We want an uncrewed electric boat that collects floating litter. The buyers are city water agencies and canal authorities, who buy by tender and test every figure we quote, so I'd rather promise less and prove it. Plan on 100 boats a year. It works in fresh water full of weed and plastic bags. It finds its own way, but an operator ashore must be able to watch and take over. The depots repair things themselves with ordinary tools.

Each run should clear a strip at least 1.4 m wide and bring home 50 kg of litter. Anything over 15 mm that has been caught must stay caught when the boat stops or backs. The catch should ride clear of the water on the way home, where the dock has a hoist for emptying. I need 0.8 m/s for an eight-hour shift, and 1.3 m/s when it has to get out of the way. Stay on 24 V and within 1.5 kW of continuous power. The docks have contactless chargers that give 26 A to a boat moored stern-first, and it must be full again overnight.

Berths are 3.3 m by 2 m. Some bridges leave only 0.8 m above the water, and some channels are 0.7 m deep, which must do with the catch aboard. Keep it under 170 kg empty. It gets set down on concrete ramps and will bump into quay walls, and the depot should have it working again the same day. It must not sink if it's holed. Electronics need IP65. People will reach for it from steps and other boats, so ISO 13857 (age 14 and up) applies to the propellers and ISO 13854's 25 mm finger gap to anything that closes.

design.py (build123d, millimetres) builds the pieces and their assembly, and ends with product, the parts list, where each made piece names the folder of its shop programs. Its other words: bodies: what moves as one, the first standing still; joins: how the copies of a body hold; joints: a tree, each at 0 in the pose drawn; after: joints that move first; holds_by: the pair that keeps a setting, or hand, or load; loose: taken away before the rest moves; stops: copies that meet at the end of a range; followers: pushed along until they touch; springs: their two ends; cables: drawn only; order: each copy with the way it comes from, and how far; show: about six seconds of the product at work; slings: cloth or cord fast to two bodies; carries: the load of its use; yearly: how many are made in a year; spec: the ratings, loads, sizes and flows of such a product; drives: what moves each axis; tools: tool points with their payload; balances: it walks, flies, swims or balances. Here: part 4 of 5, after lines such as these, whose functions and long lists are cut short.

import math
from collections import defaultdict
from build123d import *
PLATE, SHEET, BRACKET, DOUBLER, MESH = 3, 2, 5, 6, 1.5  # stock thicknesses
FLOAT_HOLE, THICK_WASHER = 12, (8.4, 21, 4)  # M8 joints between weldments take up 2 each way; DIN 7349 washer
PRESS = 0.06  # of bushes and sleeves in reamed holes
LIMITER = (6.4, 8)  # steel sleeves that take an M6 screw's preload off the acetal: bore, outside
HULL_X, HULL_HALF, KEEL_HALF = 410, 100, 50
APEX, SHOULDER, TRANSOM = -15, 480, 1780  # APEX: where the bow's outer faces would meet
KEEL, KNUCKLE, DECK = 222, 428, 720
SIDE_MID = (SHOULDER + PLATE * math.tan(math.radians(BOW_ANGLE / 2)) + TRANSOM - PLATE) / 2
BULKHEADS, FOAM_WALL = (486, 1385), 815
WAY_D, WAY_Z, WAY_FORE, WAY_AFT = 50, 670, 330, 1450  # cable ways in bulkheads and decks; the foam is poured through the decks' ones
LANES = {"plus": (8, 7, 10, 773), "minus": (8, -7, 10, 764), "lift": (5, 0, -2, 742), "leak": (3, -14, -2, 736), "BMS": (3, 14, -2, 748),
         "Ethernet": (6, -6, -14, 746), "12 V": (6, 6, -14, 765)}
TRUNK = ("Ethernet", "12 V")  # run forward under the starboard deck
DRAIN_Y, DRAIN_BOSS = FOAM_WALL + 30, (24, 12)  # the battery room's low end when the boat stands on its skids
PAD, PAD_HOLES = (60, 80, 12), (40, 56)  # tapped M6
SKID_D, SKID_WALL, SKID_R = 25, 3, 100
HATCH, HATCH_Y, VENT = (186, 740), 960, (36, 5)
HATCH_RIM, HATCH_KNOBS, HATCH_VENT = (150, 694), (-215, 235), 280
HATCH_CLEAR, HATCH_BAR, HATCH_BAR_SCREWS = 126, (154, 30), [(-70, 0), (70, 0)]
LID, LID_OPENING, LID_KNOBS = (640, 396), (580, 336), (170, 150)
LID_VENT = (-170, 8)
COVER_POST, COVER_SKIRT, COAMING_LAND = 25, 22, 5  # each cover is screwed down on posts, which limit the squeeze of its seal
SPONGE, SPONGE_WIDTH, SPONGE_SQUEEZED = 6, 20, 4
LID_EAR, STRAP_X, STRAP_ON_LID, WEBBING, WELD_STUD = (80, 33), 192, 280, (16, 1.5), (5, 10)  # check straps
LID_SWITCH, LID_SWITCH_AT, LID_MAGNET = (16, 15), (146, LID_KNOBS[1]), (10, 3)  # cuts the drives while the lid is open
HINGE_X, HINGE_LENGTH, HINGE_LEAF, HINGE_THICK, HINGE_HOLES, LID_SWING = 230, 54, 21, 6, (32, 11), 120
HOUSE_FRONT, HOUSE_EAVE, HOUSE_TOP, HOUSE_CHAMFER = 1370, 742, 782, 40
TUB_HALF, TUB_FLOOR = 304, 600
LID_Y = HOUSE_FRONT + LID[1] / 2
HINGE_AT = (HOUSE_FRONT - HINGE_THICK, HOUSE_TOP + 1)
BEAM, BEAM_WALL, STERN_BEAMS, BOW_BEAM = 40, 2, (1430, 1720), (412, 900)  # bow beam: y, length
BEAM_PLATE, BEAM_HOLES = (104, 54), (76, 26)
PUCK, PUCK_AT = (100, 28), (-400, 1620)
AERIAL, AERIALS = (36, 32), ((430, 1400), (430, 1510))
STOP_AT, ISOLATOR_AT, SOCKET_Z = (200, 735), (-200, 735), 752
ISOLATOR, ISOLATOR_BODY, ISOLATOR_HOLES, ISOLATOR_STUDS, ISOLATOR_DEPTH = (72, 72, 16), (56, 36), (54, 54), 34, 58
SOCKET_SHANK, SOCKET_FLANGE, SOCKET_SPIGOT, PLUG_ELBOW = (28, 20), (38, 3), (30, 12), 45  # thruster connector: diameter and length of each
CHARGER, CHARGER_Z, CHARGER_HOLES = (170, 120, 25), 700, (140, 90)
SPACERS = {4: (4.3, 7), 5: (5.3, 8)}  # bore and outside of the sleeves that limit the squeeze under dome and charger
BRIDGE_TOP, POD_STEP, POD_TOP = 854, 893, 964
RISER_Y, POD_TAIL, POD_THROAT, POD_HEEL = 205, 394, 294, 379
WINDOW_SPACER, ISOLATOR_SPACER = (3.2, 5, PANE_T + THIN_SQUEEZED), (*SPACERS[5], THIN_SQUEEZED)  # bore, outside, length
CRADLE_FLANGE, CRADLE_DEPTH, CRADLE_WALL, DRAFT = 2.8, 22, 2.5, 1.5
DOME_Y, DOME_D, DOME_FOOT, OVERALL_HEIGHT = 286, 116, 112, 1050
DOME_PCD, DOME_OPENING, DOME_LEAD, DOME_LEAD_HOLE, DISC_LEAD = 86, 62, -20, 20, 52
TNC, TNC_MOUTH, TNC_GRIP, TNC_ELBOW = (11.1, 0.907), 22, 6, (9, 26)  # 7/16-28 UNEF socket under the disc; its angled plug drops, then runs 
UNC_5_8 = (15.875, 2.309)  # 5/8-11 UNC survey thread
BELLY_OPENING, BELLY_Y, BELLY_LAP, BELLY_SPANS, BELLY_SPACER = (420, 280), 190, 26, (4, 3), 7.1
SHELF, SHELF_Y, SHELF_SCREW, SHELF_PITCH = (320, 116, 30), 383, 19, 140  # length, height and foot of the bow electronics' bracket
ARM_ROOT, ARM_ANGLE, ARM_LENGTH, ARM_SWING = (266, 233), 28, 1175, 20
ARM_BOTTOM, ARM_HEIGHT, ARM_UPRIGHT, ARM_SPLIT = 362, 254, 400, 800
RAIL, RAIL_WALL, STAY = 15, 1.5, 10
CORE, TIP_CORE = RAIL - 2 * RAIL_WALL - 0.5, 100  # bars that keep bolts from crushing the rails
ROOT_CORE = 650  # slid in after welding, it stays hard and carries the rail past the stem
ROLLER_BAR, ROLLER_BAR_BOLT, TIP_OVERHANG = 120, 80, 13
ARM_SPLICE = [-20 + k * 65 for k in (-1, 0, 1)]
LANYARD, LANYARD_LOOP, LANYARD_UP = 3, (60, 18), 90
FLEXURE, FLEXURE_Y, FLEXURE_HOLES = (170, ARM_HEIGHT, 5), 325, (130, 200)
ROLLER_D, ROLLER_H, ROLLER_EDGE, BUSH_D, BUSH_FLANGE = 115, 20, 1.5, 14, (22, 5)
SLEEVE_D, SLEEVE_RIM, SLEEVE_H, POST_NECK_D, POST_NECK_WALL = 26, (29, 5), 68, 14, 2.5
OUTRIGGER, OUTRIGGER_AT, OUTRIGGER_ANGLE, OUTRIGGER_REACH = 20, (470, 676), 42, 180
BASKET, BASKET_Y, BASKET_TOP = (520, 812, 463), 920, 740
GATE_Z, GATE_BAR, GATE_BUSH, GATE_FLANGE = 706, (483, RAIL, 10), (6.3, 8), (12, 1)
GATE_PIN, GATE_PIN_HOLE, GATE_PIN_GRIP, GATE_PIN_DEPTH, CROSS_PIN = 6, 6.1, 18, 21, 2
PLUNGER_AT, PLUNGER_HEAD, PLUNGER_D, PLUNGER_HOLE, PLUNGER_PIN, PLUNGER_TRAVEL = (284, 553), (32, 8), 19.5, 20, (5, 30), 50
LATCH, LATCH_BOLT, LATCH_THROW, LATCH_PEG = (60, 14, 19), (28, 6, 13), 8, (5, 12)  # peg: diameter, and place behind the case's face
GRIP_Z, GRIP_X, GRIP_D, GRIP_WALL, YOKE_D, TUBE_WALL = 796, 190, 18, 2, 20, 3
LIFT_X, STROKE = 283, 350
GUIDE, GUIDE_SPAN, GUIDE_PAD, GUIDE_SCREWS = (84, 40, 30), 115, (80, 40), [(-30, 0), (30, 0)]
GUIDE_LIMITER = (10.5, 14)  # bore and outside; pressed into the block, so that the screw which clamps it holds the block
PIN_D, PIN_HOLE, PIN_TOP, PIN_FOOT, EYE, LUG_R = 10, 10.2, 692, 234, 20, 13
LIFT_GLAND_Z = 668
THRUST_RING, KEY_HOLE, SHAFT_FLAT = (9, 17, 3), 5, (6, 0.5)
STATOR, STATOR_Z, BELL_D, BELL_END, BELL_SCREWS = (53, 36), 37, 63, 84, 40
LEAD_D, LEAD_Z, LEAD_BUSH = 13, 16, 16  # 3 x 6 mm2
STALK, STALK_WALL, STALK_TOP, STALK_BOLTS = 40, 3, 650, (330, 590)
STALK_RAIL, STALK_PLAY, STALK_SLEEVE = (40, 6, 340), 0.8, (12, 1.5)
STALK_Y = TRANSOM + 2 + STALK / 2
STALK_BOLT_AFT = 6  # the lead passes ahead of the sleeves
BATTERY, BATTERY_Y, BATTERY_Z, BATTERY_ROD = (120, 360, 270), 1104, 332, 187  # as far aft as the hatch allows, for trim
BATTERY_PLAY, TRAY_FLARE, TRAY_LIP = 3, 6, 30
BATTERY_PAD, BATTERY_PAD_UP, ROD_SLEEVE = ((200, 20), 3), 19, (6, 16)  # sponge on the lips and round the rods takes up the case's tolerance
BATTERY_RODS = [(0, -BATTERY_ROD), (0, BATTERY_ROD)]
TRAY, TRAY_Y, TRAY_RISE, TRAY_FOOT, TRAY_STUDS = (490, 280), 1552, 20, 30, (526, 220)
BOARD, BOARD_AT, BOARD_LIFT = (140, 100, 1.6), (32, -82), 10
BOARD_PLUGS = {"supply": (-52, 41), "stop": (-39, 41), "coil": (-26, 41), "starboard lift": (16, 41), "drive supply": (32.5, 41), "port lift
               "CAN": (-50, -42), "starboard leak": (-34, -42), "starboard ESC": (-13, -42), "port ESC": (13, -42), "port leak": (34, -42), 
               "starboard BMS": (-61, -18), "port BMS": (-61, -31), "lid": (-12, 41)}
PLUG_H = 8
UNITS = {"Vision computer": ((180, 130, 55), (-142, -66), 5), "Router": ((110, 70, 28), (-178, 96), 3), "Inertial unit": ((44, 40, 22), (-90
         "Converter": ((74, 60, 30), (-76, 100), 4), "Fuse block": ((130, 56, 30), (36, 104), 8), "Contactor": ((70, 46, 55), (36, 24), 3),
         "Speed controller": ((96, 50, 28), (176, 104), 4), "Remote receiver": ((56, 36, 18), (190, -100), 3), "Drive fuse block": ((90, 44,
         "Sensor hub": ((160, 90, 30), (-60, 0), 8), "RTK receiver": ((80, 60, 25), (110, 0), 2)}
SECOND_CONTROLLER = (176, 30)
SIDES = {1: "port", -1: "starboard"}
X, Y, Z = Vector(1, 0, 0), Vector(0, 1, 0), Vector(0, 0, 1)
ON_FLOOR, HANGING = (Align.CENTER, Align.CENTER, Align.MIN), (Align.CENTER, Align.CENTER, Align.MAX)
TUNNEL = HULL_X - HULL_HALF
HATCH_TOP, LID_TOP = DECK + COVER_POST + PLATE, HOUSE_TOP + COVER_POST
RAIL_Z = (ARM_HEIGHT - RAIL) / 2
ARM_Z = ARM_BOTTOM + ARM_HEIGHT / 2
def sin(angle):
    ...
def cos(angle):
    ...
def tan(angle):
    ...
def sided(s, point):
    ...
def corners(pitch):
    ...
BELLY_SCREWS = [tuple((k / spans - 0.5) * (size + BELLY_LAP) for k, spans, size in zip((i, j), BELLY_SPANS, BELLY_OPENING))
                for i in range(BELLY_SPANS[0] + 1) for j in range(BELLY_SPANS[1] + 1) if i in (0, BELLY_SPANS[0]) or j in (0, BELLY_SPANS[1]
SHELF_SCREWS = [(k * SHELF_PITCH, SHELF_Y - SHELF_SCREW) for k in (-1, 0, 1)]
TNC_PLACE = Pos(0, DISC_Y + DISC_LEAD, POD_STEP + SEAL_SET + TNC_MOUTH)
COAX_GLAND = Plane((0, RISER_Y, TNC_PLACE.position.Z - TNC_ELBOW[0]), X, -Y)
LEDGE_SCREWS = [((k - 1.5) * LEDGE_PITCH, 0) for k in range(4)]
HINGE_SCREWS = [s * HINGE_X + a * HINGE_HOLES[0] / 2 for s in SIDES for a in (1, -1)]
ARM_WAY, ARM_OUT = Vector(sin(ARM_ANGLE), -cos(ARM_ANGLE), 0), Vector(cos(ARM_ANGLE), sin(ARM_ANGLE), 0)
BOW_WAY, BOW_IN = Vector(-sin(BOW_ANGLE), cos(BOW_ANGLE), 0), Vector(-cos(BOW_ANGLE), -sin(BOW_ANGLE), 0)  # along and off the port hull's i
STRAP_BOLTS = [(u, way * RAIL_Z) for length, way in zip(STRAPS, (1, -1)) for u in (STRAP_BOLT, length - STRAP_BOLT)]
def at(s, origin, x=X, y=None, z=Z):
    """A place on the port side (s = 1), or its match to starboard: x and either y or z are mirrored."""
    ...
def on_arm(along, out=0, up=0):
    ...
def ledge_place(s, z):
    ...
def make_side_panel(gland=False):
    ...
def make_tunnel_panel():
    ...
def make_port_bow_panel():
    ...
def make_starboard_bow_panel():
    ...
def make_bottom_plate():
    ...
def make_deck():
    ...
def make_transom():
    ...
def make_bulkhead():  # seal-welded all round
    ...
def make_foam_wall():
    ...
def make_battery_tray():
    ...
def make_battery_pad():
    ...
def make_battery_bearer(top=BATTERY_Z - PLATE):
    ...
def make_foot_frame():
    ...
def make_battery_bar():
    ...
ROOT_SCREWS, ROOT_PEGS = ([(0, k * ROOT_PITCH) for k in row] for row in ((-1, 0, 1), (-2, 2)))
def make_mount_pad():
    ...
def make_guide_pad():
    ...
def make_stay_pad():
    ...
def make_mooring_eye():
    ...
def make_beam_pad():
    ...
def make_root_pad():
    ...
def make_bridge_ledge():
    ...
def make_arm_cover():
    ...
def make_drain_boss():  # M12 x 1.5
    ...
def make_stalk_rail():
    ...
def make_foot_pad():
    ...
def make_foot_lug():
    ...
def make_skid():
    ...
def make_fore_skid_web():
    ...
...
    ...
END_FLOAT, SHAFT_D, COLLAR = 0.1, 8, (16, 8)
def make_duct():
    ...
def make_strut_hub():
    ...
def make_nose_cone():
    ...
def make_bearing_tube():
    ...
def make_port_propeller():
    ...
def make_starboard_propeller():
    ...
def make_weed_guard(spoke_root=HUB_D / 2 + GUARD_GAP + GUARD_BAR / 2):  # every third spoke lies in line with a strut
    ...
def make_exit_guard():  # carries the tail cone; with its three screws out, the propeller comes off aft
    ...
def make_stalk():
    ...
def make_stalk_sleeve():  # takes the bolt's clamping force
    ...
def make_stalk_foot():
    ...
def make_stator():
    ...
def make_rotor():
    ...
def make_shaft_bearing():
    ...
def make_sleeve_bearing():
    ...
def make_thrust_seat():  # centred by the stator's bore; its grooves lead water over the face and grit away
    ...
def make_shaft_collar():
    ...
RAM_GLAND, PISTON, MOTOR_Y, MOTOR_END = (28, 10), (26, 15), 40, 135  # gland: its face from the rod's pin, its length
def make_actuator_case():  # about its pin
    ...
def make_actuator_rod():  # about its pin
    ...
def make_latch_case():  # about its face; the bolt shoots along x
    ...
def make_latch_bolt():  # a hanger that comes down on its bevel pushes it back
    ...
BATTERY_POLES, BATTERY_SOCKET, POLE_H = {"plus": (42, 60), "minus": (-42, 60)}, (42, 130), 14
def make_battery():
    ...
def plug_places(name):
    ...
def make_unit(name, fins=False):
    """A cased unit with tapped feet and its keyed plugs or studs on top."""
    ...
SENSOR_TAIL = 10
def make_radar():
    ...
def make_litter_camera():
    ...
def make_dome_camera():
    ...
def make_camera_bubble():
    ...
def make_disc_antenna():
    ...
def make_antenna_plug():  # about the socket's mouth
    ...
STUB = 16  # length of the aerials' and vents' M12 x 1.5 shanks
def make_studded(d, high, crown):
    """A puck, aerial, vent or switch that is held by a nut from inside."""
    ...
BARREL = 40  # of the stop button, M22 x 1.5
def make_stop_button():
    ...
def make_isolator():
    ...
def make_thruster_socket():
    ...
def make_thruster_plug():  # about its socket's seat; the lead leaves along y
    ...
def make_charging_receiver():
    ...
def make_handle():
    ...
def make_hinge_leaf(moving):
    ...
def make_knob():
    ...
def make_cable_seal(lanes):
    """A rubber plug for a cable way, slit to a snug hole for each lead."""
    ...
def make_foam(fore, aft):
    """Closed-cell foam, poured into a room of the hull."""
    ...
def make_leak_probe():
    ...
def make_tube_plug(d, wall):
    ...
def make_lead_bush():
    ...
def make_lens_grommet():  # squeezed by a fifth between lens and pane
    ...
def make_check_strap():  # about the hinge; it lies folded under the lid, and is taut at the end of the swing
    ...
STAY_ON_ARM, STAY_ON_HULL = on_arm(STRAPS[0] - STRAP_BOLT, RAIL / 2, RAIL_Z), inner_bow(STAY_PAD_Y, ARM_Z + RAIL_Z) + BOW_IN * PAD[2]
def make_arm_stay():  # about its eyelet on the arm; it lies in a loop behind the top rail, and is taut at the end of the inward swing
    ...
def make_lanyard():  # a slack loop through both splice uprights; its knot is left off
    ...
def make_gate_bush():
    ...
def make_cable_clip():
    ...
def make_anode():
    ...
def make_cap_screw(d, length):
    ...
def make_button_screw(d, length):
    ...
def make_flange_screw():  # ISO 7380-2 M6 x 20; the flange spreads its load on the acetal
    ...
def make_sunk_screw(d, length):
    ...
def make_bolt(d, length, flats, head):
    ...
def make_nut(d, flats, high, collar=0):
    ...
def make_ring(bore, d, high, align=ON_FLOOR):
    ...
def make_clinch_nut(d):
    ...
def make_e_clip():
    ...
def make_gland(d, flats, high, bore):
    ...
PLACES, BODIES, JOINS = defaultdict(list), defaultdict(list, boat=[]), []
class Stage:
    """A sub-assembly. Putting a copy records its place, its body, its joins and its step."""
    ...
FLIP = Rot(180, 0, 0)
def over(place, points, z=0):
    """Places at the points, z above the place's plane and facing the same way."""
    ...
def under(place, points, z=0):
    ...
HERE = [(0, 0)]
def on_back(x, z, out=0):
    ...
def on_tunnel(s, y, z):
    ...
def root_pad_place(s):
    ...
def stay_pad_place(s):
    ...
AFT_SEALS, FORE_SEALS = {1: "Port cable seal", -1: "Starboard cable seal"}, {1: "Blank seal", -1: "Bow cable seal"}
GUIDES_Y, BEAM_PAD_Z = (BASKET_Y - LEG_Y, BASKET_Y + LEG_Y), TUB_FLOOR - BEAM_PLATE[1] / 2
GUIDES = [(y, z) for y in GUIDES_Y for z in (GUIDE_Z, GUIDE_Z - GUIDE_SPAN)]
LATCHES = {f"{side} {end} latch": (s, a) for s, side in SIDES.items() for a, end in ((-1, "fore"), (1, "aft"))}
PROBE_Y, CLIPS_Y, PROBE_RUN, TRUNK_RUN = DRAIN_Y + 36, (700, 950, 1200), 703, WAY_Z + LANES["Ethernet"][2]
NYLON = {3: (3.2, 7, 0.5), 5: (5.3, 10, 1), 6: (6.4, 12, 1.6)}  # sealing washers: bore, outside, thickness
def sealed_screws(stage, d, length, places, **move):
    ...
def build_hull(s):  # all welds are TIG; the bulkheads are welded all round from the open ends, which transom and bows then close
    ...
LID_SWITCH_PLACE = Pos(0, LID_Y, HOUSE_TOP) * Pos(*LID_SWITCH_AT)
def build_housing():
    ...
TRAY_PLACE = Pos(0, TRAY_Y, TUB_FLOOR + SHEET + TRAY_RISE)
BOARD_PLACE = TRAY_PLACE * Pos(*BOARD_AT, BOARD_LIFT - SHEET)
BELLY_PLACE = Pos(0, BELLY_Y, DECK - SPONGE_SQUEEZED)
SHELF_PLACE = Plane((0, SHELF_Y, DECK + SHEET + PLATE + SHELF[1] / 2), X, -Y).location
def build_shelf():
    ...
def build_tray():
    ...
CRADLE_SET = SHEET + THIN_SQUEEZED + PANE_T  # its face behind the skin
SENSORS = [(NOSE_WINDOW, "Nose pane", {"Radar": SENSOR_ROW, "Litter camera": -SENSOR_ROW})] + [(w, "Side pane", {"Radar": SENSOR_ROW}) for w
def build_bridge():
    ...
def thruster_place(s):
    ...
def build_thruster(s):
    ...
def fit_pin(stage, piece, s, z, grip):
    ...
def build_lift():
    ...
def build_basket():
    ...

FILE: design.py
def build_arm(s):
    side = SIDES[s]
    inward, frames = sided(s, -ARM_OUT), []
    for part, rails, rail_mid, meshes, uprights in (
            ("inner", ("Inner rail", "Lower inner rail"), ARM_SPLIT / 2, {"Root mesh": 0, "Middle mesh": ARM_UPRIGHT}, {"Arm upright": ARM_UPRIGHT, "Splice upright": ARM_SPLIT - RAIL / 2}),
            ("outer", ("Outer rail", "Outer rail"), ARM_SPLIT + OUTER_RAIL / 2, {"Outer mesh": ARM_SPLIT}, {"Splice upright": ARM_SPLIT + RAIL / 2})):
        frame = Stage(f"{side} {part} frame", f"{side} arm")
        lower = frame.put(rails[1], at(s, on_arm(rail_mid, 0, -RAIL_Z), ARM_WAY))
        posts = [frame.put(piece, at(s, on_arm(along), Z, z=ARM_WAY), way=Z, weld=lower)[0] for piece, along in uprights.items()]
        upper = frame.put(rails[0], at(s, on_arm(rail_mid, 0, RAIL_Z), ARM_WAY), weld=posts)
        for (mesh, start), post in zip(meshes.items(), posts):
            frame.put(mesh, at(s, on_arm(start + (MESHES[mesh][0][1] + 1) / 2, -(RAIL + MESH) / 2), Z, ARM_WAY), way=inward, weld=lower + upper + [post])
        if part == "inner":
            frame.put("Root core", *[at(s, on_arm(ROOT_CORE / 2, 0, up), ARM_WAY) for up in (-RAIL_Z, RAIL_Z)], way=sided(s, -ARM_WAY), travel=ROOT_CORE + 10)
            frame.put("Stem buffer", at(s, on_arm(STEM_ALONG, RAIL / 2, RAIL_Z), ARM_WAY, z=ARM_OUT), glue=upper)
        else:
            frame.put("Roller bar", at(s, on_arm(ARM_LENGTH + TIP_OVERHANG - ROLLER_BAR / 2, 0, RAIL_Z + RAIL), ARM_WAY))
            frame.put("Tip core", *[at(s, on_arm(ARM_LENGTH - ROLLER_BAR_BOLT / 2, 0, up), ARM_WAY) for up in (-RAIL_Z, RAIL_Z, RAIL_Z + RAIL)], way=sided(s, ARM_WAY), travel=TIP_CORE + 10)
            bolt = at(s, on_arm(ARM_LENGTH - ROLLER_BAR_BOLT, 0, ARM_HEIGHT / 2), ARM_WAY)
            frame.put("Button screw M5x40", *over(bolt, HERE, RAIL), travel=50)
            frame.put("Lock nut M5", *under(bolt, HERE, -RAIL))
        frames.append(frame)
    arm = Stage(f"{side} arm", f"{side} arm")
    arm.mount(frames[0])
    arm.mount(frames[1], sided(s, ARM_WAY))
    arm.put("Break screw M5x40", *[at(s, on_arm(ARM_SPLIT + RAIL, 0, up), Z, z=ARM_WAY) for up in ARM_SPLICE], travel=50)
    arm.put("Nut M5", *[at(s, on_arm(ARM_SPLIT - RAIL, 0, up), Z, z=-ARM_WAY) for up in ARM_SPLICE])
    lanyard = arm.put("Lanyard", at(s, on_arm(ARM_SPLIT, 0, LANYARD_UP), ARM_WAY, ARM_OUT), linked=posts)
    arm.steps[-1] = {"put": lanyard, "in_place": "tied"}

    tip = at(s, on_arm(ARM_LENGTH, 0, -ARM_HEIGHT / 2), ARM_WAY)
    for k in range(3):
        arm.put("Post sleeve", tip * Pos(0, 0, RAIL + k * SLEEVE_H), way=sided(s, ARM_WAY))
    arm.put("Post neck", tip * Pos(0, 0, ARM_HEIGHT - RAIL - POST_NECK_H / 2) * Rot(0, 90, 0), way=sided(s, ARM_WAY))
    arm.put("Tip axle", tip * Pos(0, 0, TIP_AXLE - 12), travel=TIP_AXLE)
    arm.put("Lock nut M8", tip * FLIP)
    head = tip * Pos(0, 0, ARM_HEIGHT + RAIL)
    arm.put("Roller bush", head, travel=60)
    arm.put("Roller", head * Pos(0, 0, BUSH_FLANGE[1]), travel=60, body=f"{side} tip roller")
    arm.put("Wide washer", head * Pos(0, 0, BUSH_H))
    arm.put("Lock nut M8", head * Pos(0, 0, BUSH_H + 2))

    arm.put(f"{side.title()} arm bracket", way=inward)
    arm.put("Button screw M5x30", *[at(s, on_arm(along, BRACKET_FACE, up), Z, z=-ARM_OUT) for along, up in STRAP_BOLTS])
    seats = [on_arm(along, RAIL / 2, up) for along, up in STRAP_BOLTS]
    arm.put("Lock nut M5", *[at(s, seat, Z, z=ARM_OUT) for seat in seats if seat != STAY_ON_ARM])
    arm.put("Flexure", at(s, (FLEXURE_X - FLEXURE[2] / 2, FLEXURE_Y, ARM_Z), Y, z=-X))
    arm.put(f"{side.title()} root plate", way=s * X, body="boat")
    face = at(s, (FLEXURE_X - FLEXURE[2], FLEXURE_Y, ARM_Z), Y, z=-X)
    for points, body in ((corners(FLEXURE_HOLES)[2:], None), (corners(FLEXURE_HOLES)[:2], "boat")):
        arm.put("Flexure limiter", *over(face, points, -FLEXURE[2]), body=body)
        arm.put("Flange screw", *over(face, points), body=body)
        arm.put("Lock nut M6", *under(face, points, -FLEXURE[2] - BRACKET), travel=20, body=body)
    return arm


TIP_AXLE, BATTERY_ROD_LENGTH = 320, 295
OUTRIGGER_WAY = Vector(sin(OUTRIGGER_ANGLE), cos(OUTRIGGER_ANGLE), 0)
OUTRIGGER_ROOT = Vector(OUTRIGGER_AT[0], TRANSOM + PAD[2] + DOUBLER, OUTRIGGER_AT[1])
STERN_ROLLER = OUTRIGGER_ROOT + OUTRIGGER_WAY * OUTRIGGER_REACH - Z * (OUTRIGGER / 2 + BUSH_H)


def build_outrigger(s):
    rigger, foot = Stage(f"{SIDES[s]} outrigger"), at(s, STERN_ROLLER)
    base = rigger.put("Outrigger plate", on_back(s * OUTRIGGER_AT[0], OUTRIGGER_AT[1], PAD[2]))
    rigger.put("Outrigger", at(s, OUTRIGGER_ROOT, OUTRIGGER_WAY, Z.cross(OUTRIGGER_WAY)), way=Y, weld=base)
    rigger.put("Roller", foot * Pos(0, 0, BUSH_FLANGE[1]), way=-Z, body=f"{SIDES[s]} stern roller")
    rigger.put("Roller bush", foot, way=-Z)
    rigger.put("Bolt M8x60", foot * Pos(0, 0, BUSH_H + OUTRIGGER), travel=70)
    rigger.put("Lock nut M8", foot * FLIP)
    return rigger


def build_lid():
    lid, top = Stage("lid", "lid"), Pos(0, LID_Y, LID_TOP)
    cover = lid.put("Lid", top)
    lid.put("Weld stud", *under(top, LID_STUDS, -SHEET), weld=cover)  # shot on inside, so they leave no hole in the lid
    screws = [Plane((x, HINGE_AT[0], HINGE_AT[1] + HINGE_HOLES[1]), X, -Y).location for x in HINGE_SCREWS]
    lid.put("Clinch nut M4", *[p * Pos(0, 0, -HINGE_THICK - SHEET) * FLIP for p in screws], press=cover)
    lid.put("Lid seal", top * Pos(0, 0, -SHEET - SPONGE), way=-Z, glue=cover)
    lid.put("Lid magnet", *under(top, [LID_SWITCH_AT], -SHEET), glue=cover)
    lid.put("Vent", *over(top, [LID_VENT]))
    lid.put("Thin nut M12", *under(top, [LID_VENT], -SHEET))
    for s in SIDES:
        hinge = Pos(s * HINGE_X, *HINGE_AT)
        lid.put_unit(("Hinge fixed leaf", hinge, "boat"), ("Hinge lid leaf", hinge, "lid"), -Y)
    lid.put("Button screw M4x12", *screws)
    lid.put("Check strap", *[Pos(s * STRAP_X, *HINGE_AT) for s in SIDES], way=-Z)
    lid.put("Lock nut M5", *under(top, LID_STUDS, -SHEET - WEBBING[1]), path=[Z * -11, X * 40, Z * -40])
    lid.put("Lock nut M5", *over(Plane.XY, EAR_STUDS, HOUSE_TOP + WEBBING[1]), path=[X * 40, Z * -40], body="boat")  # run on afterwards, with the lid swung open
    return lid


def build_boat():
    boat = Stage("boat")
    boat.mount(build_housing())
    for s in SIDES:  # each hull comes up against the beam plates and the housing's flange, so the beams set the tunnel's width
        boat.mount(build_hull(s), Vector(4 * s, 0, -1).normalized(), 300)
    boat.mount(build_bridge())
    for s in SIDES:
        beams = [p for y in STERN_BEAMS for p in over(on_tunnel(s, y, BEAM_PAD_Z), corners(BEAM_HOLES), PAD[2] + DOUBLER)]
        for seats in (beams, under(ledge_place(s, DECK - DOUBLER), LEDGE_SCREWS)):
            boat.put("Thick washer", *seats)
            boat.put("Cap screw M8x20", *[p * Pos(0, 0, THICK_WASHER[2]) for p in seats])
        deck = [f"Deck-{list(SIDES).index(s) + 1}"]
        JOINS.extend([*deck, bedded, "glue"] for bedded in ("Housing tub-1", "Bridge floor-1"))  # bedding sealant, drawn with no thickness
        boat.put(AFT_SEALS[s], Pos(s * HULL_X, WAY_AFT, DECK + SHEET) * Rot(0, 0, 180), path=[Z * 20, -s * X * 250, Z * 100], press=deck)
        boat.put(FORE_SEALS[s], Pos(s * HULL_X, WAY_FORE, DECK + SHEET), path=[Z * 30, Vector(-s * HULL_X, BELLY_Y - WAY_FORE, 0), Z * -100], press=deck)
    boat.mount(build_tray(), travel=250)
    studs = Pos(0, TRAY_Y, TUB_FLOOR + 2 * SHEET)
    boat.put("Lock nut M5", *over(studs, corners(TRAY_STUDS)), travel=250)
    boat.mount(build_shelf(), path=[Z * 4, Y * (BELLY_Y - SHELF_Y), Z * -250])
    sealed_screws(boat, 5, 10, under(Plane.XY, SHELF_SCREWS, DECK))
    belly = Stage("belly panel")
    belly.put("Belly panel", BELLY_PLACE)
    belly.put("Vent", *under(BELLY_PLACE, HERE, -PLATE))
    belly.put("Thin nut M12", BELLY_PLACE)
    belly.put("Belly gasket", Pos(0, BELLY_Y, DECK), travel=60)
    boat.mount(belly, -Z, 750)
    sealed_screws(boat, 5, 10, under(BELLY_PLACE, BELLY_SCREWS, -PLATE))

    for s in SIDES:
        boat.mount(build_thruster(s), Y, 250)
        bolts = [at(s, (HULL_X + (STALK + STALK_PLAY) / 2 + STALK_RAIL[1], STALK_Y + STALK_BOLT_AFT, z), Z, z=X) for z in STALK_BOLTS]
        boat.put("Bolt M8x65", *bolts, travel=80)
        boat.put("Lock nut M8", *[p * Pos(0, 0, -STALK - STALK_PLAY - 2 * STALK_RAIL[1]) * FLIP for p in bolts])
        boat.put("Thruster plug", on_back(s * HULL_X, SOCKET_Z))
        blocks = [on_tunnel(s, y, z) * Pos(0, 0, PAD[2]) for y, z in GUIDES]
        for k, block in enumerate(blocks, 1):
            guide = Stage(f"{SIDES[s]} guide {k}", origin=block)
            guide.put("Guide limiter", *over(Plane.XY, GUIDE_SCREWS), press=guide.put("Guide block"))
            boat.mount(guide, -s * X)
        for piece, z in (("Guide washer", GUIDE_SEAT), ("Cap screw M6x30", GUIDE_SEAT + GUIDE_WASHER[2])):
            boat.put(piece, *[p for block in blocks for p in over(block, GUIDE_SCREWS, z)], travel=50)
    boat.put("Plunger spring", Pos(*PLUNGER_AT, SPRING_SEAT), travel=150, body="plunger")
    plunger = boat.put("Plunger", Pos(*PLUNGER_AT, PLUNGER_FOOT), travel=200, body="plunger")
    boat.put("Plunger pin", Plane((*PLUNGER_AT, PLUNGER_PIN_Z), X, -Y).offset(-PLUNGER_PIN[1] / 2).location, body="plunger", press=plunger)
    boat.mount(build_lift(), travel=550)

    for s, side in SIDES.items():
        fit_pin(boat, "Clevis pin", s, PIN_FOOT, CLEVIS)
        seat = Pos(s * HULL_X, BATTERY_Y, BATTERY_Z)
        lip = Vector(TRAY_FLARE, 0, TRAY_LIP).normalized()
        for a in (1, -1):
            boat.put("Battery pad", seat * at(a, X * (BATTERY[0] / 2 + BATTERY_PLAY) + lip * BATTERY_PAD_UP, Y, z=lip.cross(Y)), path=[X * (-30 * a), Z * 450],
                     glue=[f"Battery tray-{list(SIDES).index(s) + 1}"])
        boat.put("Battery rod", *over(seat, BATTERY_RODS, BATTERY_ROD_LENGTH - 10), travel=450)
        boat.put("Battery", seat, travel=450)
        boat.put("Rod sleeve", *over(seat, BATTERY_RODS), travel=450)
        boat.put("Battery bar", seat * Pos(0, 0, BATTERY[2]), travel=200)
        boat.put("Lock nut M6", *over(seat, BATTERY_RODS, BATTERY[2] + DOUBLER), travel=200)
        for which, y in zip(("fore", "aft"), HATCH_KNOBS):
            place = Pos(s * HULL_X, HATCH_Y + y, DECK)
            bar = Stage(f"{side} {which} hatch bar", origin=place)
            bar.put("Cover post", way=-Z, press=bar.put("Hatch bar"))
            boat.mount(bar)
            boat.put("Button screw M4x12", *over(place, HATCH_BAR_SCREWS, DOUBLER))
        hatch, top = Stage(f"{side} hatch"), Pos(s * HULL_X, HATCH_Y, HATCH_TOP)
        cover = hatch.put("Hatch", top)
        hatch.put("Hatch seal", top * Pos(0, 0, -PLATE - SPONGE), way=-Z, glue=cover)
        hatch.put("Vent", top * Pos(0, HATCH_VENT, 0))
        hatch.put("Thin nut M12", top * Pos(0, HATCH_VENT, -PLATE) * FLIP)
        boat.mount(hatch)
        boat.put("Knob", *[top * Pos(0, y, 0) for y in HATCH_KNOBS])
    boat.mount(build_lid())
    boat.put("Button screw M4x20", *[Plane((x, HINGE_AT[0], HINGE_AT[1] - HINGE_HOLES[1]), X, -Y).location for x in HINGE_SCREWS])
    for s, side in SIDES.items():
        boat.put("Knob", Pos(s * LID_KNOBS[0], LID_Y + LID_KNOBS[1], LID_TOP), body=f"{side} lid knob")
        boat.mount(build_outrigger(s), Y, 200)
        boat.put("Cap screw M6x16", *over(on_back(s * OUTRIGGER_AT[0], OUTRIGGER_AT[1]), corners(PAD_HOLES), PAD[2] + DOUBLER))
        boat.put("Arm stay", at(s, STAY_ON_ARM, X, Y), way=sided(s, BOW_IN))
        boat.put("Button screw M5x12", *over(stay_pad_place(s), HERE, PAD[2] + WEBBING[1]), path=[sided(s, BOW_IN) * 14, Z * -60])
        boat.mount(build_arm(s), path=[sided(s, ARM_OUT) * -22, Y * -700])
        boat.put("Cap screw M5x10", *over(root_pad_place(s), ROOT_PEGS, PAD[2]))
        boat.put("Break screw M5x16", *over(root_pad_place(s), ROOT_SCREWS, PAD[2] + BRACKET))
        boat.put("Lock nut M5", at(s, STAY_ON_ARM + ARM_OUT * WEBBING[1], Z, z=ARM_OUT), path=[sided(s, ARM_OUT) * 9, Z * -60], body=f"{side} arm")
    boat.mount(build_basket(), travel=800)
    boat.steps[-1]["aside"] = {BODIES[name][0]: [0, -a * LATCH_THROW, 0] for name, (_, a) in LATCHES.items()}
    return boat


ORDER = build_boat().steps

# ---------------------------------------------------------------- harness
CABLES = []


def cable(d, colour, *points):
    """A cable along the points, each corner rounded to 3.5 diameters."""
    points = [Vector(p) for p in points]
    ways = [(b - a).normalized() for a, b in zip(points, points[1:])]
    through = [(points[0], ways[0])]
    for corner, before, after in zip(points[1:], ways, ways[1:]):
        lead = 3.5 * d * tan(before.get_angle(after) / 2) + 0.5
        through += [(corner - before * lead, before), (corner + after * lead, after)]
    through = [["boat", [round(c, 1) for c in p], [round(c, 3) for c in way]] for p, way in through + [(points[-1], ways[-1])]]
    CABLES.append({"d": d, "finish": f"{colour} plastic", "through": through})


def plug(name, k, place=None):
    base = SHELF_PLACE if name in dict(SHELF_UNITS) else TRAY_PLACE
    return (base * Pos(Vector(place or UNITS[name][1]) + plug_places(name)[k] + Z * PLUG_H)).position


def to_shelf(name, k, lead=45):
    return plug(name, k) - Y * lead, plug(name, k)


def board_plug(name):
    return BOARD_PLACE.position + Vector(*BOARD_PLUGS[name], BOARD[2])


def above(point, z):
    return Vector(point.X, point.Y, z)


def drop(point, z):
    return above(point, z), point


def jumper(d, colour, a, b, z):
    cable(d, colour, a, above(a, z), *drop(b, z))


CONTROLLERS = {1: UNITS["Speed controller"][1], -1: SECOND_CONTROLLER}


def aft_way(s, lane):
    """Through the aft bulkhead and up through the deck."""
    _, out, up, run = LANES[lane]
    return [Vector(s * (HULL_X + out), y, z) for y, z in ((BULKHEADS[1] - 25, WAY_Z + up), (WAY_AFT - up, WAY_Z + up), (WAY_AFT - up, run))]


def to_tray(s, lane, end):
    return [*aft_way(s, lane), *drop(end, LANES[lane][3])]

def from_back(x, z, depth):
    return (x, TRANSOM - depth, z), (x, TRANSOM - depth - 45, z)


def wire_side(s):
    side, esc = SIDES[s], CONTROLLERS[s]
    top = BATTERY_Z + BATTERY[2] + POLE_H
    stud = Vector(ISOLATOR_AT[0] - ISOLATOR_STUDS / 2 + s * 4.5, TRANSOM - ISOLATOR_DEPTH + 10, ISOLATOR_AT[1] + 7)
    for lane, colour, rise, end in (("plus", "red", 10, stud), ("minus", "black", 25, plug("Fuse block", 5 + (s > 0)))):
        x, y = BATTERY_POLES[lane]  # both packs face the same way, so to starboard the black lead crosses over the red
        pole, way = Vector(s * HULL_X + x, BATTERY_Y + y, top), to_tray(s, lane, end)
        cable(8, colour, pole, above(pole, WAY_Z + rise), above(way[0] - Y * 70, WAY_Z + rise), *way)
    socket = Vector(s * HULL_X + BATTERY_SOCKET[0], BATTERY_Y + BATTERY_SOCKET[1], top)
    cable(3, "green", socket, above(socket, WAY_Z - 25), *to_tray(s, "BMS", board_plug(f"{side} BMS")))
    jumper(5, "red", plug("Drive fuse block", 2 + (s > 0)), plug("Speed controller", 0, esc), 690 + 8 * s)
    jumper(5, "black", plug("Fuse block", 7) + Y * 3 * s, plug("Speed controller", 1, esc), 727)
    jumper(3, "white", board_plug(f"{side} ESC"), plug("Speed controller", 2, esc), 714 + 5 * s)
    lead, elbow = (thruster_place(s) * Pos(0, STATOR[0] / 2, LEAD_Z)).position, Vector(s * HULL_X, TRANSOM + PLUG_ELBOW, SOCKET_Z - PLUG_ELBOW)
    cable(LEAD_D, "black", lead, above(lead, STALK_TOP - 8), elbow - Z * 20, elbow)
    phases = plug("Speed controller", 3, esc)
    cable(LEAD_D, "black", *[(s * HULL_X, y, SOCKET_Z) for y in (TRANSOM - SOCKET_SHANK[1], TRANSOM - 100)], *drop(phases, SOCKET_Z))
    probe = Vector(s * HULL_X, PROBE_Y, KEEL + PLATE + 12)
    wall, clear = s * (TUNNEL + 10), BATTERY_Y + BATTERY[1] / 2 + 10  # the leads keep to the wall, out of the battery's way
    cable(3, "blue", probe, above(probe, KNUCKLE), (wall, PROBE_Y, PROBE_RUN), (wall, clear, PROBE_RUN), *to_tray(s, "leak", board_plug(f"{side} leak")))
    motor = Vector(s * LIFT_X, BASKET_Y + MOTOR_Y, PIN_FOOT + MOTOR_END)
    cable(5, "black", *to_tray(s, "lift", board_plug(f"{side} lift"))[::-1], *[(s * (HULL_X - 70), y, LIFT_GLAND_Z) for y in (clear, SIDE_MID)],
          (s * (TUNNEL - 41), SIDE_MID, LIFT_GLAND_Z), *drop(motor, LIFT_GLAND_Z))


def wire_boat():
    for s in SIDES:
        wire_side(s)
    cable(8, "red", (ISOLATOR_AT[0] + ISOLATOR_STUDS / 2 + 8, TRANSOM - ISOLATOR_DEPTH + 10, ISOLATOR_AT[1]), *drop(plug("Fuse block", 1), ISOLATOR_AT[1]))
    cable(4, "yellow", *from_back(*STOP_AT, BARREL), *drop(board_plug("stop"), 738))
    jumper(3, "yellow", LID_SWITCH_PLACE.position - Z * STUB, board_plug("lid"), 742)
    for colour, x, end in (("red", -3, plug("Fuse block", 4)), ("black", 3, plug("Fuse block", 6) + Y * 6)):
        cable(5, colour, *from_back(x, CHARGER_Z, STUB - SPONGE_SQUEEZED), *drop(end, CHARGER_Z))
    jumper(8, "red", plug("Fuse block", 3), plug("Contactor", 0), 718)
    jumper(4, "red", plug("Fuse block", 0), plug("Converter", 3), 700)
    jumper(4, "red", plug("Fuse block", 2), board_plug("supply"), 690)
    jumper(8, "red", plug("Contactor", 2), plug("Drive fuse block", 0), 728)
    jumper(4, "red", plug("Drive fuse block", 1), board_plug("drive supply") - X * 2, 678)
    jumper(4, "black", plug("Fuse block", 7) - X * 5, board_plug("drive supply") + X * 2, 705)
    jumper(4, "yellow", plug("Contactor", 1), board_plug("coil"), 712)
    jumper(5, "red", plug("Converter", 2), plug("Vision computer", 2), 716)
    jumper(4, "red", plug("Converter", 0), plug("Router", 2), 685)
    jumper(5, "blue", plug("Router", 1), plug("Vision computer", 1), 712)
    jumper(4, "grey", plug("Inertial unit", 0), plug("Vision computer", 3), 706)
    jumper(4, "green", board_plug("CAN"), plug("Vision computer", 4), 712)
    jumper(3, "white", board_plug("remote"), plug("Remote receiver", 0), 680)
    for point, end in ((PUCK_AT, plug("Router", 0)), (AERIALS[0], plug("Remote receiver", 1)), (AERIALS[1], plug("Remote receiver", 2))):
        jumper(3, "black", Vector(*point, HOUSE_TOP - STUB), end, 726)
    for k, (lane, colour, start) in enumerate(zip(TRUNK, ("blue", "red"), (plug("Vision computer", 0), plug("Converter", 1)))):
        (x, _, z), wall, end = aft_way(-1, lane)[0], 15 - HULL_X - HULL_HALF, to_shelf("Sensor hub", k, 45 + 25 * k)
        rise = Vector(x, WAY_FORE + z - WAY_Z, z)
        cable(6, colour, *to_tray(-1, lane, start)[::-1], (wall - 7 * k, BULKHEADS[1] - 95 + 12 * k, z), (wall - 7 * k, BULKHEADS[0] + 170, z),
              (x, BULKHEADS[0] + 70, z), rise, above(rise, end[0].Z), *end)
    tails = [window.location * Pos(0, row, -CRADLE_SET - CRADLE_DEPTH - SENSOR_TAIL) for window, _, sensors in SENSORS for row in sensors.values()]
    for k, tail in zip((3, 4, 5, 2), tails):
        cable(4, "grey", tail.position, (tail * Pos(0, 0, -30)).position, *to_shelf("Sensor hub", k, 110))
    dome, port = Vector(0, DOME_Y + DOME_LEAD, POD_TOP), plug("Sensor hub", 6)
    cable(6, "blue", dome, above(dome, POD_STEP), (port.X, dome.Y, port.Z), port)
    cable(4, "grey", *to_shelf("Sensor hub", 7)[::-1], *to_shelf("RTK receiver", 0))
    cable(4, "black", (TNC_PLACE * Pos(0, TNC_ELBOW[1], -TNC_ELBOW[0])).position, COAX_GLAND.origin + Y * 30, (50, RISER_Y + 45, BRIDGE_TOP - 25), *to_shelf("RTK receiver", 1, 70))


wire_boat()


def copies(name, piece):
    return [place * piece for place in PLACES[name]]


if __name__ == "__main__":
    assembly = Compound(children=[
        *copies("Bottom plate", make_bottom_plate()),  # Bottom plate
        *copies("Bulkhead", make_bulkhead()),  # Bulkhead
        *copies("Foam wall", make_foam_wall()),  # Foam wall
        *copies("Transom", make_transom()),  # Transom
        *copies("Tunnel panel", make_tunnel_panel()),  # Tunnel panel
        *copies("Side panel", make_side_panel()),  # Side panel
        *copies("Port bow panel", make_port_bow_panel()),  # Port bow panel
        *copies("Starboard bow panel", make_starboard_bow_panel()),  # Starboard bow panel
        *copies("Port inner bow panel", make_starboard_bow_panel()),  # Port inner bow panel
        *copies("Starboard inner bow panel", make_port_bow_panel()),  # Starboard inner bow panel
        *copies("Deck", make_deck()),  # Deck
        *copies("Battery tray", make_battery_tray()),  # Battery tray
        *copies("Battery pad", make_battery_pad()),  # Battery pad
        *copies("Battery bearer", make_battery_bearer()),  # Battery bearer
        *copies("Foot frame", make_foot_frame()),  # Foot frame
        *copies("Battery bar", make_battery_bar()),  # Battery bar
        *copies("Hatch coaming", make_hatch_coaming()),  # Hatch coaming
        *copies("Bridge ledge", make_bridge_ledge()),  # Bridge ledge
        *copies("Root pad", make_root_pad()),  # Root pad
        *copies("Mount pad", make_mount_pad()),  # Mount pad
        *copies("Guide pad", make_guide_pad()),  # Guide pad
        *copies("Stay pad", make_stay_pad()),  # Stay pad
        *copies("Arm cover", make_arm_cover()),  # Arm cover
        *copies("Mooring eye", make_mooring_eye()),  # Mooring eye
        *copies("Beam pad", make_beam_pad()),  # Beam pad
        *copies("Foot pad", make_foot_pad()),  # Foot pad
        *copies("Foot lug", make_foot_lug()),  # Foot lug
        *copies("Plunger lug", make_plunger_lug()),  # Plunger lug
        *copies("Stalk rail", make_stalk_rail()),  # Stalk rail
        *copies("Drain boss", make_drain_boss()),  # Drain boss
        *copies("Fore skid web", make_fore_skid_web()),  # Fore skid web
        *copies("Middle skid web", make_middle_skid_web()),  # Middle skid web
        *copies("Aft skid web", make_aft_skid_web()),  # Aft skid web
        *copies("Keel doubler", make_keel_doubler()),  # Keel doubler
        *copies("Skid", make_skid()),  # Skid
        *copies("Hatch", make_hatch()),  # Hatch
        *copies("Hatch bar", make_hatch_bar()),  # Hatch bar
        *copies("Handle backing", make_handle_backing()),  # Handle backing
        *copies("Hatch seal", make_hatch_seal()),  # Hatch seal
        *copies("Housing tub", make_housing_tub()),  # Housing tub
        *copies("Stern beam", make_stern_beam()),  # Stern beam
        *copies("Beam plate", make_beam_plate()),  # Beam plate
        *copies("Housing front", make_housing_front()),  # Housing front
        *copies("Hinge bar", make_hinge_bar()),  # Hinge bar
        *copies("Housing back", make_housing_back()),  # Housing back
        *copies("Charger backing", make_charger_backing()),  # Charger backing
        *copies("Housing hood", make_housing_hood()),  # Housing hood
        *copies("Lid coaming", make_lid_coaming()),  # Lid coaming
        *copies("Lid", make_lid()),  # Lid
        *copies("Lid seal", make_lid_seal()),  # Lid seal
        *copies("Electronics tray", make_electronics_tray()),  # Electronics tray
        *copies("Control board", make_control_board()),  # Control board
        *copies("Bridge floor", make_bridge_floor()),  # Bridge floor
        *copies("Bridge doubler", make_bridge_doubler()),  # Bridge doubler
        *copies("Bow beam", make_bow_beam()),  # Bow beam
        *copies("Bridge top", make_bridge_top()),  # Bridge top
        *copies("Port bridge bow", make_port_bridge_bow()),  # Port bridge bow
        *copies("Starboard bridge bow", make_starboard_bridge_bow()),  # Starboard bridge bow
        *copies("Pod foot", make_pod_foot()),  # Pod foot
        *copies("Pod spine", make_pod_spine()),  # Pod spine
        *copies("Dome backing", make_dome_backing()),  # Dome backing
        *copies("Pod tail", make_pod_tail()),  # Pod tail
        *copies("Port pod cheek", make_port_pod_cheek()),  # Port pod cheek
        *copies("Starboard pod cheek", make_starboard_pod_cheek()),  # Starboard pod cheek
        *copies("Window gasket", make_window_gasket()),  # Window gasket
        *copies("Nose pane", make_nose_pane()),  # Nose pane
        *copies("Side pane", make_side_pane()),  # Side pane
        *copies("Sensor cradle", make_sensor_cradle()),  # Sensor cradle
        *copies("Dome gasket", make_dome_gasket()),  # Dome gasket
        *copies("Antenna gasket", make_antenna_gasket()),  # Antenna gasket
        *copies("Charger gasket", make_charger_gasket()),  # Charger gasket
        *copies("Isolator gasket", make_isolator_gasket()),  # Isolator gasket
        *copies("Belly panel", make_belly_panel()),  # Belly panel
        *copies("Belly gasket", make_belly_gasket()),  # Belly gasket
        *copies("Sensor shelf", make_sensor_shelf()),  # Sensor shelf
        *copies("Bearing tube", make_bearing_tube()),  # Bearing tube
        *copies("Strut hub", make_strut_hub()),  # Strut hub
        *copies("Port propeller", make_port_propeller()),  # Port propeller
        *copies("Starboard propeller", make_starboard_propeller()),  # Starboard propeller
        *copies("Duct", make_duct()),  # Duct
        *copies("Nose cone", make_nose_cone()),  # Nose cone
        *copies("Weed guard", make_weed_guard()),  # Weed guard
        *copies("Exit guard", make_exit_guard()),  # Exit guard
        *copies("Stalk foot", make_stalk_foot()),  # Stalk foot
        *copies("Stalk", make_stalk()),  # Stalk
        *copies("Stalk sleeve", make_stalk_sleeve()),  # Stalk sleeve
        *copies("Guide block", make_guide_block()),  # Guide block
        *copies("Lift rail", make_lift_rail()),  # Lift rail
        *copies("Lift crossbar", make_lift_crossbar()),  # Lift crossbar
        *copies("Lift leg", make_lift_leg()),  # Lift leg
        *copies("Head lug", make_head_lug()),  # Head lug
        *copies("Clevis pin", make_clevis_pin()),  # Clevis pin
        *copies("Head pin", make_head_pin()),  # Head pin
        *copies("Plunger", make_plunger()),  # Plunger
        *copies("Plunger spring", make_plunger_spring()),  # Plunger spring
        *copies("Basket rail", make_basket_rail()),  # Basket rail
        *copies("Basket crossbar", make_basket_crossbar()),  # Basket crossbar
        *copies("Basket upright", make_basket_upright()),  # Basket upright
        *copies("Basket floor", make_basket_floor()),  # Basket floor
        *copies("Basket wall", make_basket_wall()),  # Basket wall
        *copies("Basket sill", make_basket_sill()),  # Basket sill
        *copies("Gate post", make_gate_post()),  # Gate post
        *copies("Gate bar", make_gate_bar()),  # Gate bar
        *copies("Gate pin", make_gate_pin()),  # Gate pin
        *copies("Crank pin", make_crank_pin()),  # Crank pin
        *copies("Gate crank", make_gate_crank()),  # Gate crank
        *copies("Basket gate", make_basket_gate()),  # Basket gate
        *copies("Hanger", make_hanger()),  # Hanger
        *copies("Yoke post", make_yoke_post()),  # Yoke post
        *copies("Yoke", make_yoke()),  # Yoke
        *copies("Grip", make_grip()),  # Grip
        *copies("Inner rail", make_inner_rail()),  # Inner rail
        *copies("Lower inner rail", make_lower_inner_rail()),  # Lower inner rail
        *copies("Outer rail", make_outer_rail()),  # Outer rail
        *copies("Roller bar", make_roller_bar()),  # Roller bar
        *copies("Arm upright", make_arm_upright()),  # Arm upright
        *copies("Splice upright", make_splice_upright()),  # Splice upright
        *copies("Root core", make_root_core()),  # Root core
        *copies("Tip core", make_tip_core()),  # Tip core
        *copies("Root mesh", make_root_mesh()),  # Root mesh
        *copies("Middle mesh", make_middle_mesh()),  # Middle mesh
        *copies("Outer mesh", make_outer_mesh()),  # Outer mesh
        *copies("Post sleeve", make_post_sleeve()),  # Post sleeve
        *copies("Post neck", make_post_neck()),  # Post neck
        *copies("Roller bush", make_roller_bush()),  # Roller bush
        *copies("Roller", make_roller()),  # Roller
        *copies("Port arm bracket", make_port_arm_bracket()),  # Port arm bracket
        *copies("Starboard arm bracket", make_starboard_arm_bracket()),  # Starboard arm bracket
        *copies("Flexure", make_flexure()),  # Flexure
        *copies("Stem buffer", make_stem_buffer()),  # Stem buffer
        *copies("Port root plate", make_port_root_plate()),  # Port root plate
        *copies("Starboard root plate", make_starboard_root_plate()),  # Starboard root plate
        *copies("Outrigger plate", make_outrigger_plate()),  # Outrigger plate
        *copies("Outrigger", make_outrigger()),  # Outrigger
        *copies("Stator", make_stator()),  # Stator
        *copies("Rotor", make_rotor()),  # Rotor
        *copies("Shaft bearing", make_shaft_bearing()),  # Shaft bearing
        *copies("Sleeve bearing", make_sleeve_bearing()),  # Sleeve bearing
        *copies("Thrust seat", make_thrust_seat()),  # Thrust seat
        *copies("Thrust runner", make_ring(SHAFT_D, *THRUST_RING[1:])),  # Thrust runner
        *copies("Shaft collar", make_shaft_collar()),  # Shaft collar
        *copies("Actuator case", make_actuator_case()),  # Actuator case
        *copies("Actuator rod", make_actuator_rod()),  # Actuator rod
        *copies("Latch case", make_latch_case()),  # Latch case
        *copies("Latch bolt", make_latch_bolt()),  # Latch bolt
        *copies("Battery", make_battery()),  # Battery
        *copies("Vision computer", make_unit("Vision computer", fins=True)),  # Vision computer
        *copies("Router", make_unit("Router")),  # Router
        *copies("Inertial unit", make_unit("Inertial unit")),  # Inertial unit
        *copies("Converter", make_unit("Converter", fins=True)),  # Converter
        *copies("Fuse block", make_unit("Fuse block")),  # Fuse block
        *copies("Drive fuse block", make_unit("Drive fuse block")),  # Drive fuse block
        *copies("Contactor", make_unit("Contactor")),  # Contactor
        *copies("Speed controller", make_unit("Speed controller", fins=True)),  # Speed controller
        *copies("Remote receiver", make_unit("Remote receiver")),  # Remote receiver
        *copies("Sensor hub", make_unit("Sensor hub")),  # Sensor hub
        *copies("RTK receiver", make_unit("RTK receiver")),  # RTK receiver
        *copies("Radar", make_radar()),  # Radar
        *copies("Litter camera", make_litter_camera()),  # Litter camera
        *copies("Dome camera", make_dome_camera()),  # Dome camera
        *copies("Camera bubble", make_camera_bubble()),  # Camera bubble
        *copies("Disc antenna", make_disc_antenna()),  # Disc antenna
        *copies("Antenna plug", make_antenna_plug()),  # Antenna plug
        *copies("Puck antenna", make_studded(*PUCK, 4)),  # Puck antenna
        *copies("Aerial", make_studded(*AERIAL, 14)),  # Aerial
        *copies("Vent", make_studded(*VENT, 2)),  # Vent
        *copies("Stop button", make_stop_button()),  # Stop button
        *copies("Lid switch", make_studded(*LID_SWITCH, 1)),  # Lid switch
        *copies("Lid magnet", make_ring(0, *LID_MAGNET)),  # Lid magnet
        *copies("Isolator", make_isolator()),  # Isolator
        *copies("Thruster socket", make_thruster_socket()),  # Thruster socket
        *copies("Thruster plug", make_thruster_plug()),  # Thruster plug
        *copies("Socket nut", make_nut(SOCKET_SHANK[0], 34, 6)),  # Socket nut
        *copies("Charging receiver", make_charging_receiver()),  # Charging receiver
        *copies("Handle", make_handle()),  # Handle
        *copies("Hinge lid leaf", make_hinge_leaf(True)),  # Hinge lid leaf
        *copies("Hinge fixed leaf", make_hinge_leaf(False)),  # Hinge fixed leaf
        *copies("Knob", make_knob()),  # Knob
        *copies("Port cable seal", make_cable_seal([lane for lane in LANES if lane not in TRUNK])),  # Port cable seal
        *copies("Starboard cable seal", make_cable_seal(LANES)),  # Starboard cable seal
        *copies("Bow cable seal", make_cable_seal(TRUNK)),  # Bow cable seal
        *copies("Blank seal", make_cable_seal([])),  # Blank seal
        *copies("Bow foam", make_foam(10, BULKHEADS[0])),  # Bow foam
        *copies("Middle foam", make_foam(BULKHEADS[0] + PLATE, FOAM_WALL)),  # Middle foam
        *copies("Stern foam", make_foam(BULKHEADS[1] + PLATE, TRANSOM - PLATE)),  # Stern foam
        *copies("Leak probe", make_leak_probe()),  # Leak probe
        *copies("Skid plug", make_tube_plug(SKID_D, SKID_WALL)),  # Skid plug
        *copies("Tube plug", make_tube_plug(YOKE_D, TUBE_WALL)),  # Tube plug
        *copies("Lead bush", make_lead_bush()),  # Lead bush
        *copies("Gate bush", make_gate_bush()),  # Gate bush
        *copies("Guide limiter", make_ring(GUIDE_LIMITER[0], GUIDE_LIMITER[1] + PRESS, GUIDE_SEAT)),  # Guide limiter
        *copies("Flexure limiter", make_ring(*LIMITER, FLEXURE[2])),  # Flexure limiter
        *copies("Spacer M4", make_ring(*SPACERS[4], SPONGE_SQUEEZED)),  # Spacer M4
        *copies("Spacer M5", make_ring(*SPACERS[5], SPONGE_SQUEEZED)),  # Spacer M5
        *copies("Window spacer", make_ring(*WINDOW_SPACER)),  # Window spacer
        *copies("Isolator spacer", make_ring(*ISOLATOR_SPACER)),  # Isolator spacer
        *copies("Lens grommet", make_lens_grommet()),  # Lens grommet
        *copies("Check strap", make_check_strap()),  # Check strap
        *copies("Arm stay", make_arm_stay()),  # Arm stay
        *copies("Lanyard", make_lanyard()),  # Lanyard
        *copies("Cable clip", make_cable_clip()),  # Cable clip
        *copies("Anode", make_anode()),  # Anode
        *copies("Drain plug", make_bolt(12, PLATE + DRAIN_BOSS[1], 17, 6)),  # Drain plug
        *copies("Antenna bolt", make_bolt(UNC_5_8[0], 19, 23.8, 10)),  # Antenna bolt
        *copies("Panel nut", make_nut(22, 27, 5)),  # Panel nut
        *copies("Gland M12", make_gland(12, 15, 22, 6)),  # Gland M12
        *copies("Thin nut M12", make_nut(12, 18, 6)),  # Thin nut M12
        *copies("Cap screw M3x12", make_cap_screw(3, 12)),  # Cap screw M3x12
        *copies("Cap screw M5x10", make_cap_screw(5, 10)),  # Cap screw M5x10
        *copies("Cap screw M5x16", make_cap_screw(5, 16)),  # Cap screw M5x16
        *copies("Cap screw M6x16", make_cap_screw(6, 16)),  # Cap screw M6x16
        *copies("Cap screw M6x30", make_cap_screw(6, 30)),  # Cap screw M6x30
        *copies("Cap screw M8x20", make_cap_screw(8, 20)),  # Cap screw M8x20
        *copies("Break screw M5x16", make_cap_screw(5, 16)),  # Break screw M5x16
        *copies("Break screw M5x40", make_cap_screw(5, 40)),  # Break screw M5x40
        *copies("Button screw M3x8", make_button_screw(3, 8)),  # Button screw M3x8
        *copies("Button screw M3x12", make_button_screw(3, 12)),  # Button screw M3x12
        *copies("Button screw M4x10", make_button_screw(4, 10)),  # Button screw M4x10
        *copies("Button screw M4x12", make_button_screw(4, 12)),  # Button screw M4x12
        *copies("Button screw M4x20", make_button_screw(4, 20)),  # Button screw M4x20
        *copies("Button screw M5x10", make_button_screw(5, 10)),  # Button screw M5x10
        *copies("Button screw M5x12", make_button_screw(5, 12)),  # Button screw M5x12
        *copies("Button screw M5x20", make_button_screw(5, 20)),  # Button screw M5x20
        *copies("Button screw M5x30", make_button_screw(5, 30)),  # Button screw M5x30
        *copies("Button screw M5x40", make_button_screw(5, 40)),  # Button screw M5x40
        *copies("Button screw M6x20", make_button_screw(6, 20)),  # Button screw M6x20
        *copies("Sunk screw M4x16", make_sunk_screw(4, 16)),  # Sunk screw M4x16
        *copies("Bolt M8x60", make_bolt(8, 60, 13, 5.3)),  # Bolt M8x60
        *copies("Bolt M8x65", make_bolt(8, 65, 13, 5.3)),  # Bolt M8x65
        *copies("Nut M5", make_nut(5, 8, 4.7)),  # Nut M5
        *copies("Lock nut M4", make_nut(4, 7, 3.2, 1.8)),  # Lock nut M4
        *copies("Lock nut M5", make_nut(5, 8, 4.7, 1.5)),  # Lock nut M5
        *copies("Lock nut M6", make_nut(6, 10, 5.2, 1.8)),  # Lock nut M6
        *copies("Lock nut M8", make_nut(8, 13, 6.8, 2.4)),  # Lock nut M8
        *copies("Clinch nut M4", make_clinch_nut(4)),  # Clinch nut M4
        *copies("Clinch nut M5", make_clinch_nut(5)),  # Clinch nut M5
        *copies("Clinch nut M6", make_clinch_nut(6)),  # Clinch nut M6
        *copies("Flange screw", make_flange_screw()),  # Flange screw
        *copies("Sealing washer M3", make_ring(*NYLON[3])),  # Sealing washer M3
        *copies("Sealing washer M5", make_ring(*NYLON[5])),  # Sealing washer M5
        *copies("Sealing washer M6", make_ring(*NYLON[6])),  # Sealing washer M6
        *copies("Wide washer", make_ring(8.4, 24, 2)),  # Wide washer
        *copies("Guide washer", make_ring(*GUIDE_WASHER)),  # Guide washer
        *copies("Thick washer", make_ring(*THICK_WASHER)),  # Thick washer
        *copies("Cover post", make_ring(6, 8.7, COVER_POST)),  # Cover post
        *copies("Belly spacer", make_ring(5, BELLY_SPACER, SHEET + SPONGE_SQUEEZED)),  # Belly spacer
        *copies("Board standoff", make_ring(3, 4.2, BOARD_LIFT)),  # Board standoff
        *copies("Stud", make_ring(0, 5, 12)),  # Stud
        *copies("Weld stud", make_ring(0, *WELD_STUD)),  # Weld stud
        *copies("Insert M3", make_ring(3, 4, 6, HANGING)),  # Insert M3
        *copies("Set screw", make_ring(0, 4, 5, HANGING)),  # Set screw
        *copies("Tip axle", make_ring(0, 8, TIP_AXLE, HANGING)),  # Tip axle
        *copies("Battery rod", make_ring(0, 6, BATTERY_ROD_LENGTH, HANGING)),  # Battery rod
        *copies("Rod sleeve", make_ring(*ROD_SLEEVE, BATTERY[2])),  # Rod sleeve
        *copies("E-clip", make_e_clip()),  # E-clip
        *copies("Plunger pin", make_ring(3, *PLUNGER_PIN)),  # Plunger pin
        *copies("Cross pin", make_ring(1, CROSS_PIN, GATE_BAR[2])),  # Cross pin
    ])

# ---------------------------------------------------------------- product
MARINE, BAR, TUBE, CASTING, STAINLESS, ACETAL = "aluminium 5052-H32", "aluminium 6061-T6", "aluminium 6063-T6", "aluminium A356", "stainless steel 316", "acetal (POM)"
WHITE, SLATE, BLACK, GRAPHITE = "white paint", "#46536b paint", "#17191c paint", "#33383a paint"
BARE, ANODISED, STEEL = "aluminium", "anodised aluminium", "stainless steel"
SAME_SHAPE = {"Port inner bow panel": "Starboard bow panel", "Starboard inner bow panel": "Port bow panel"}
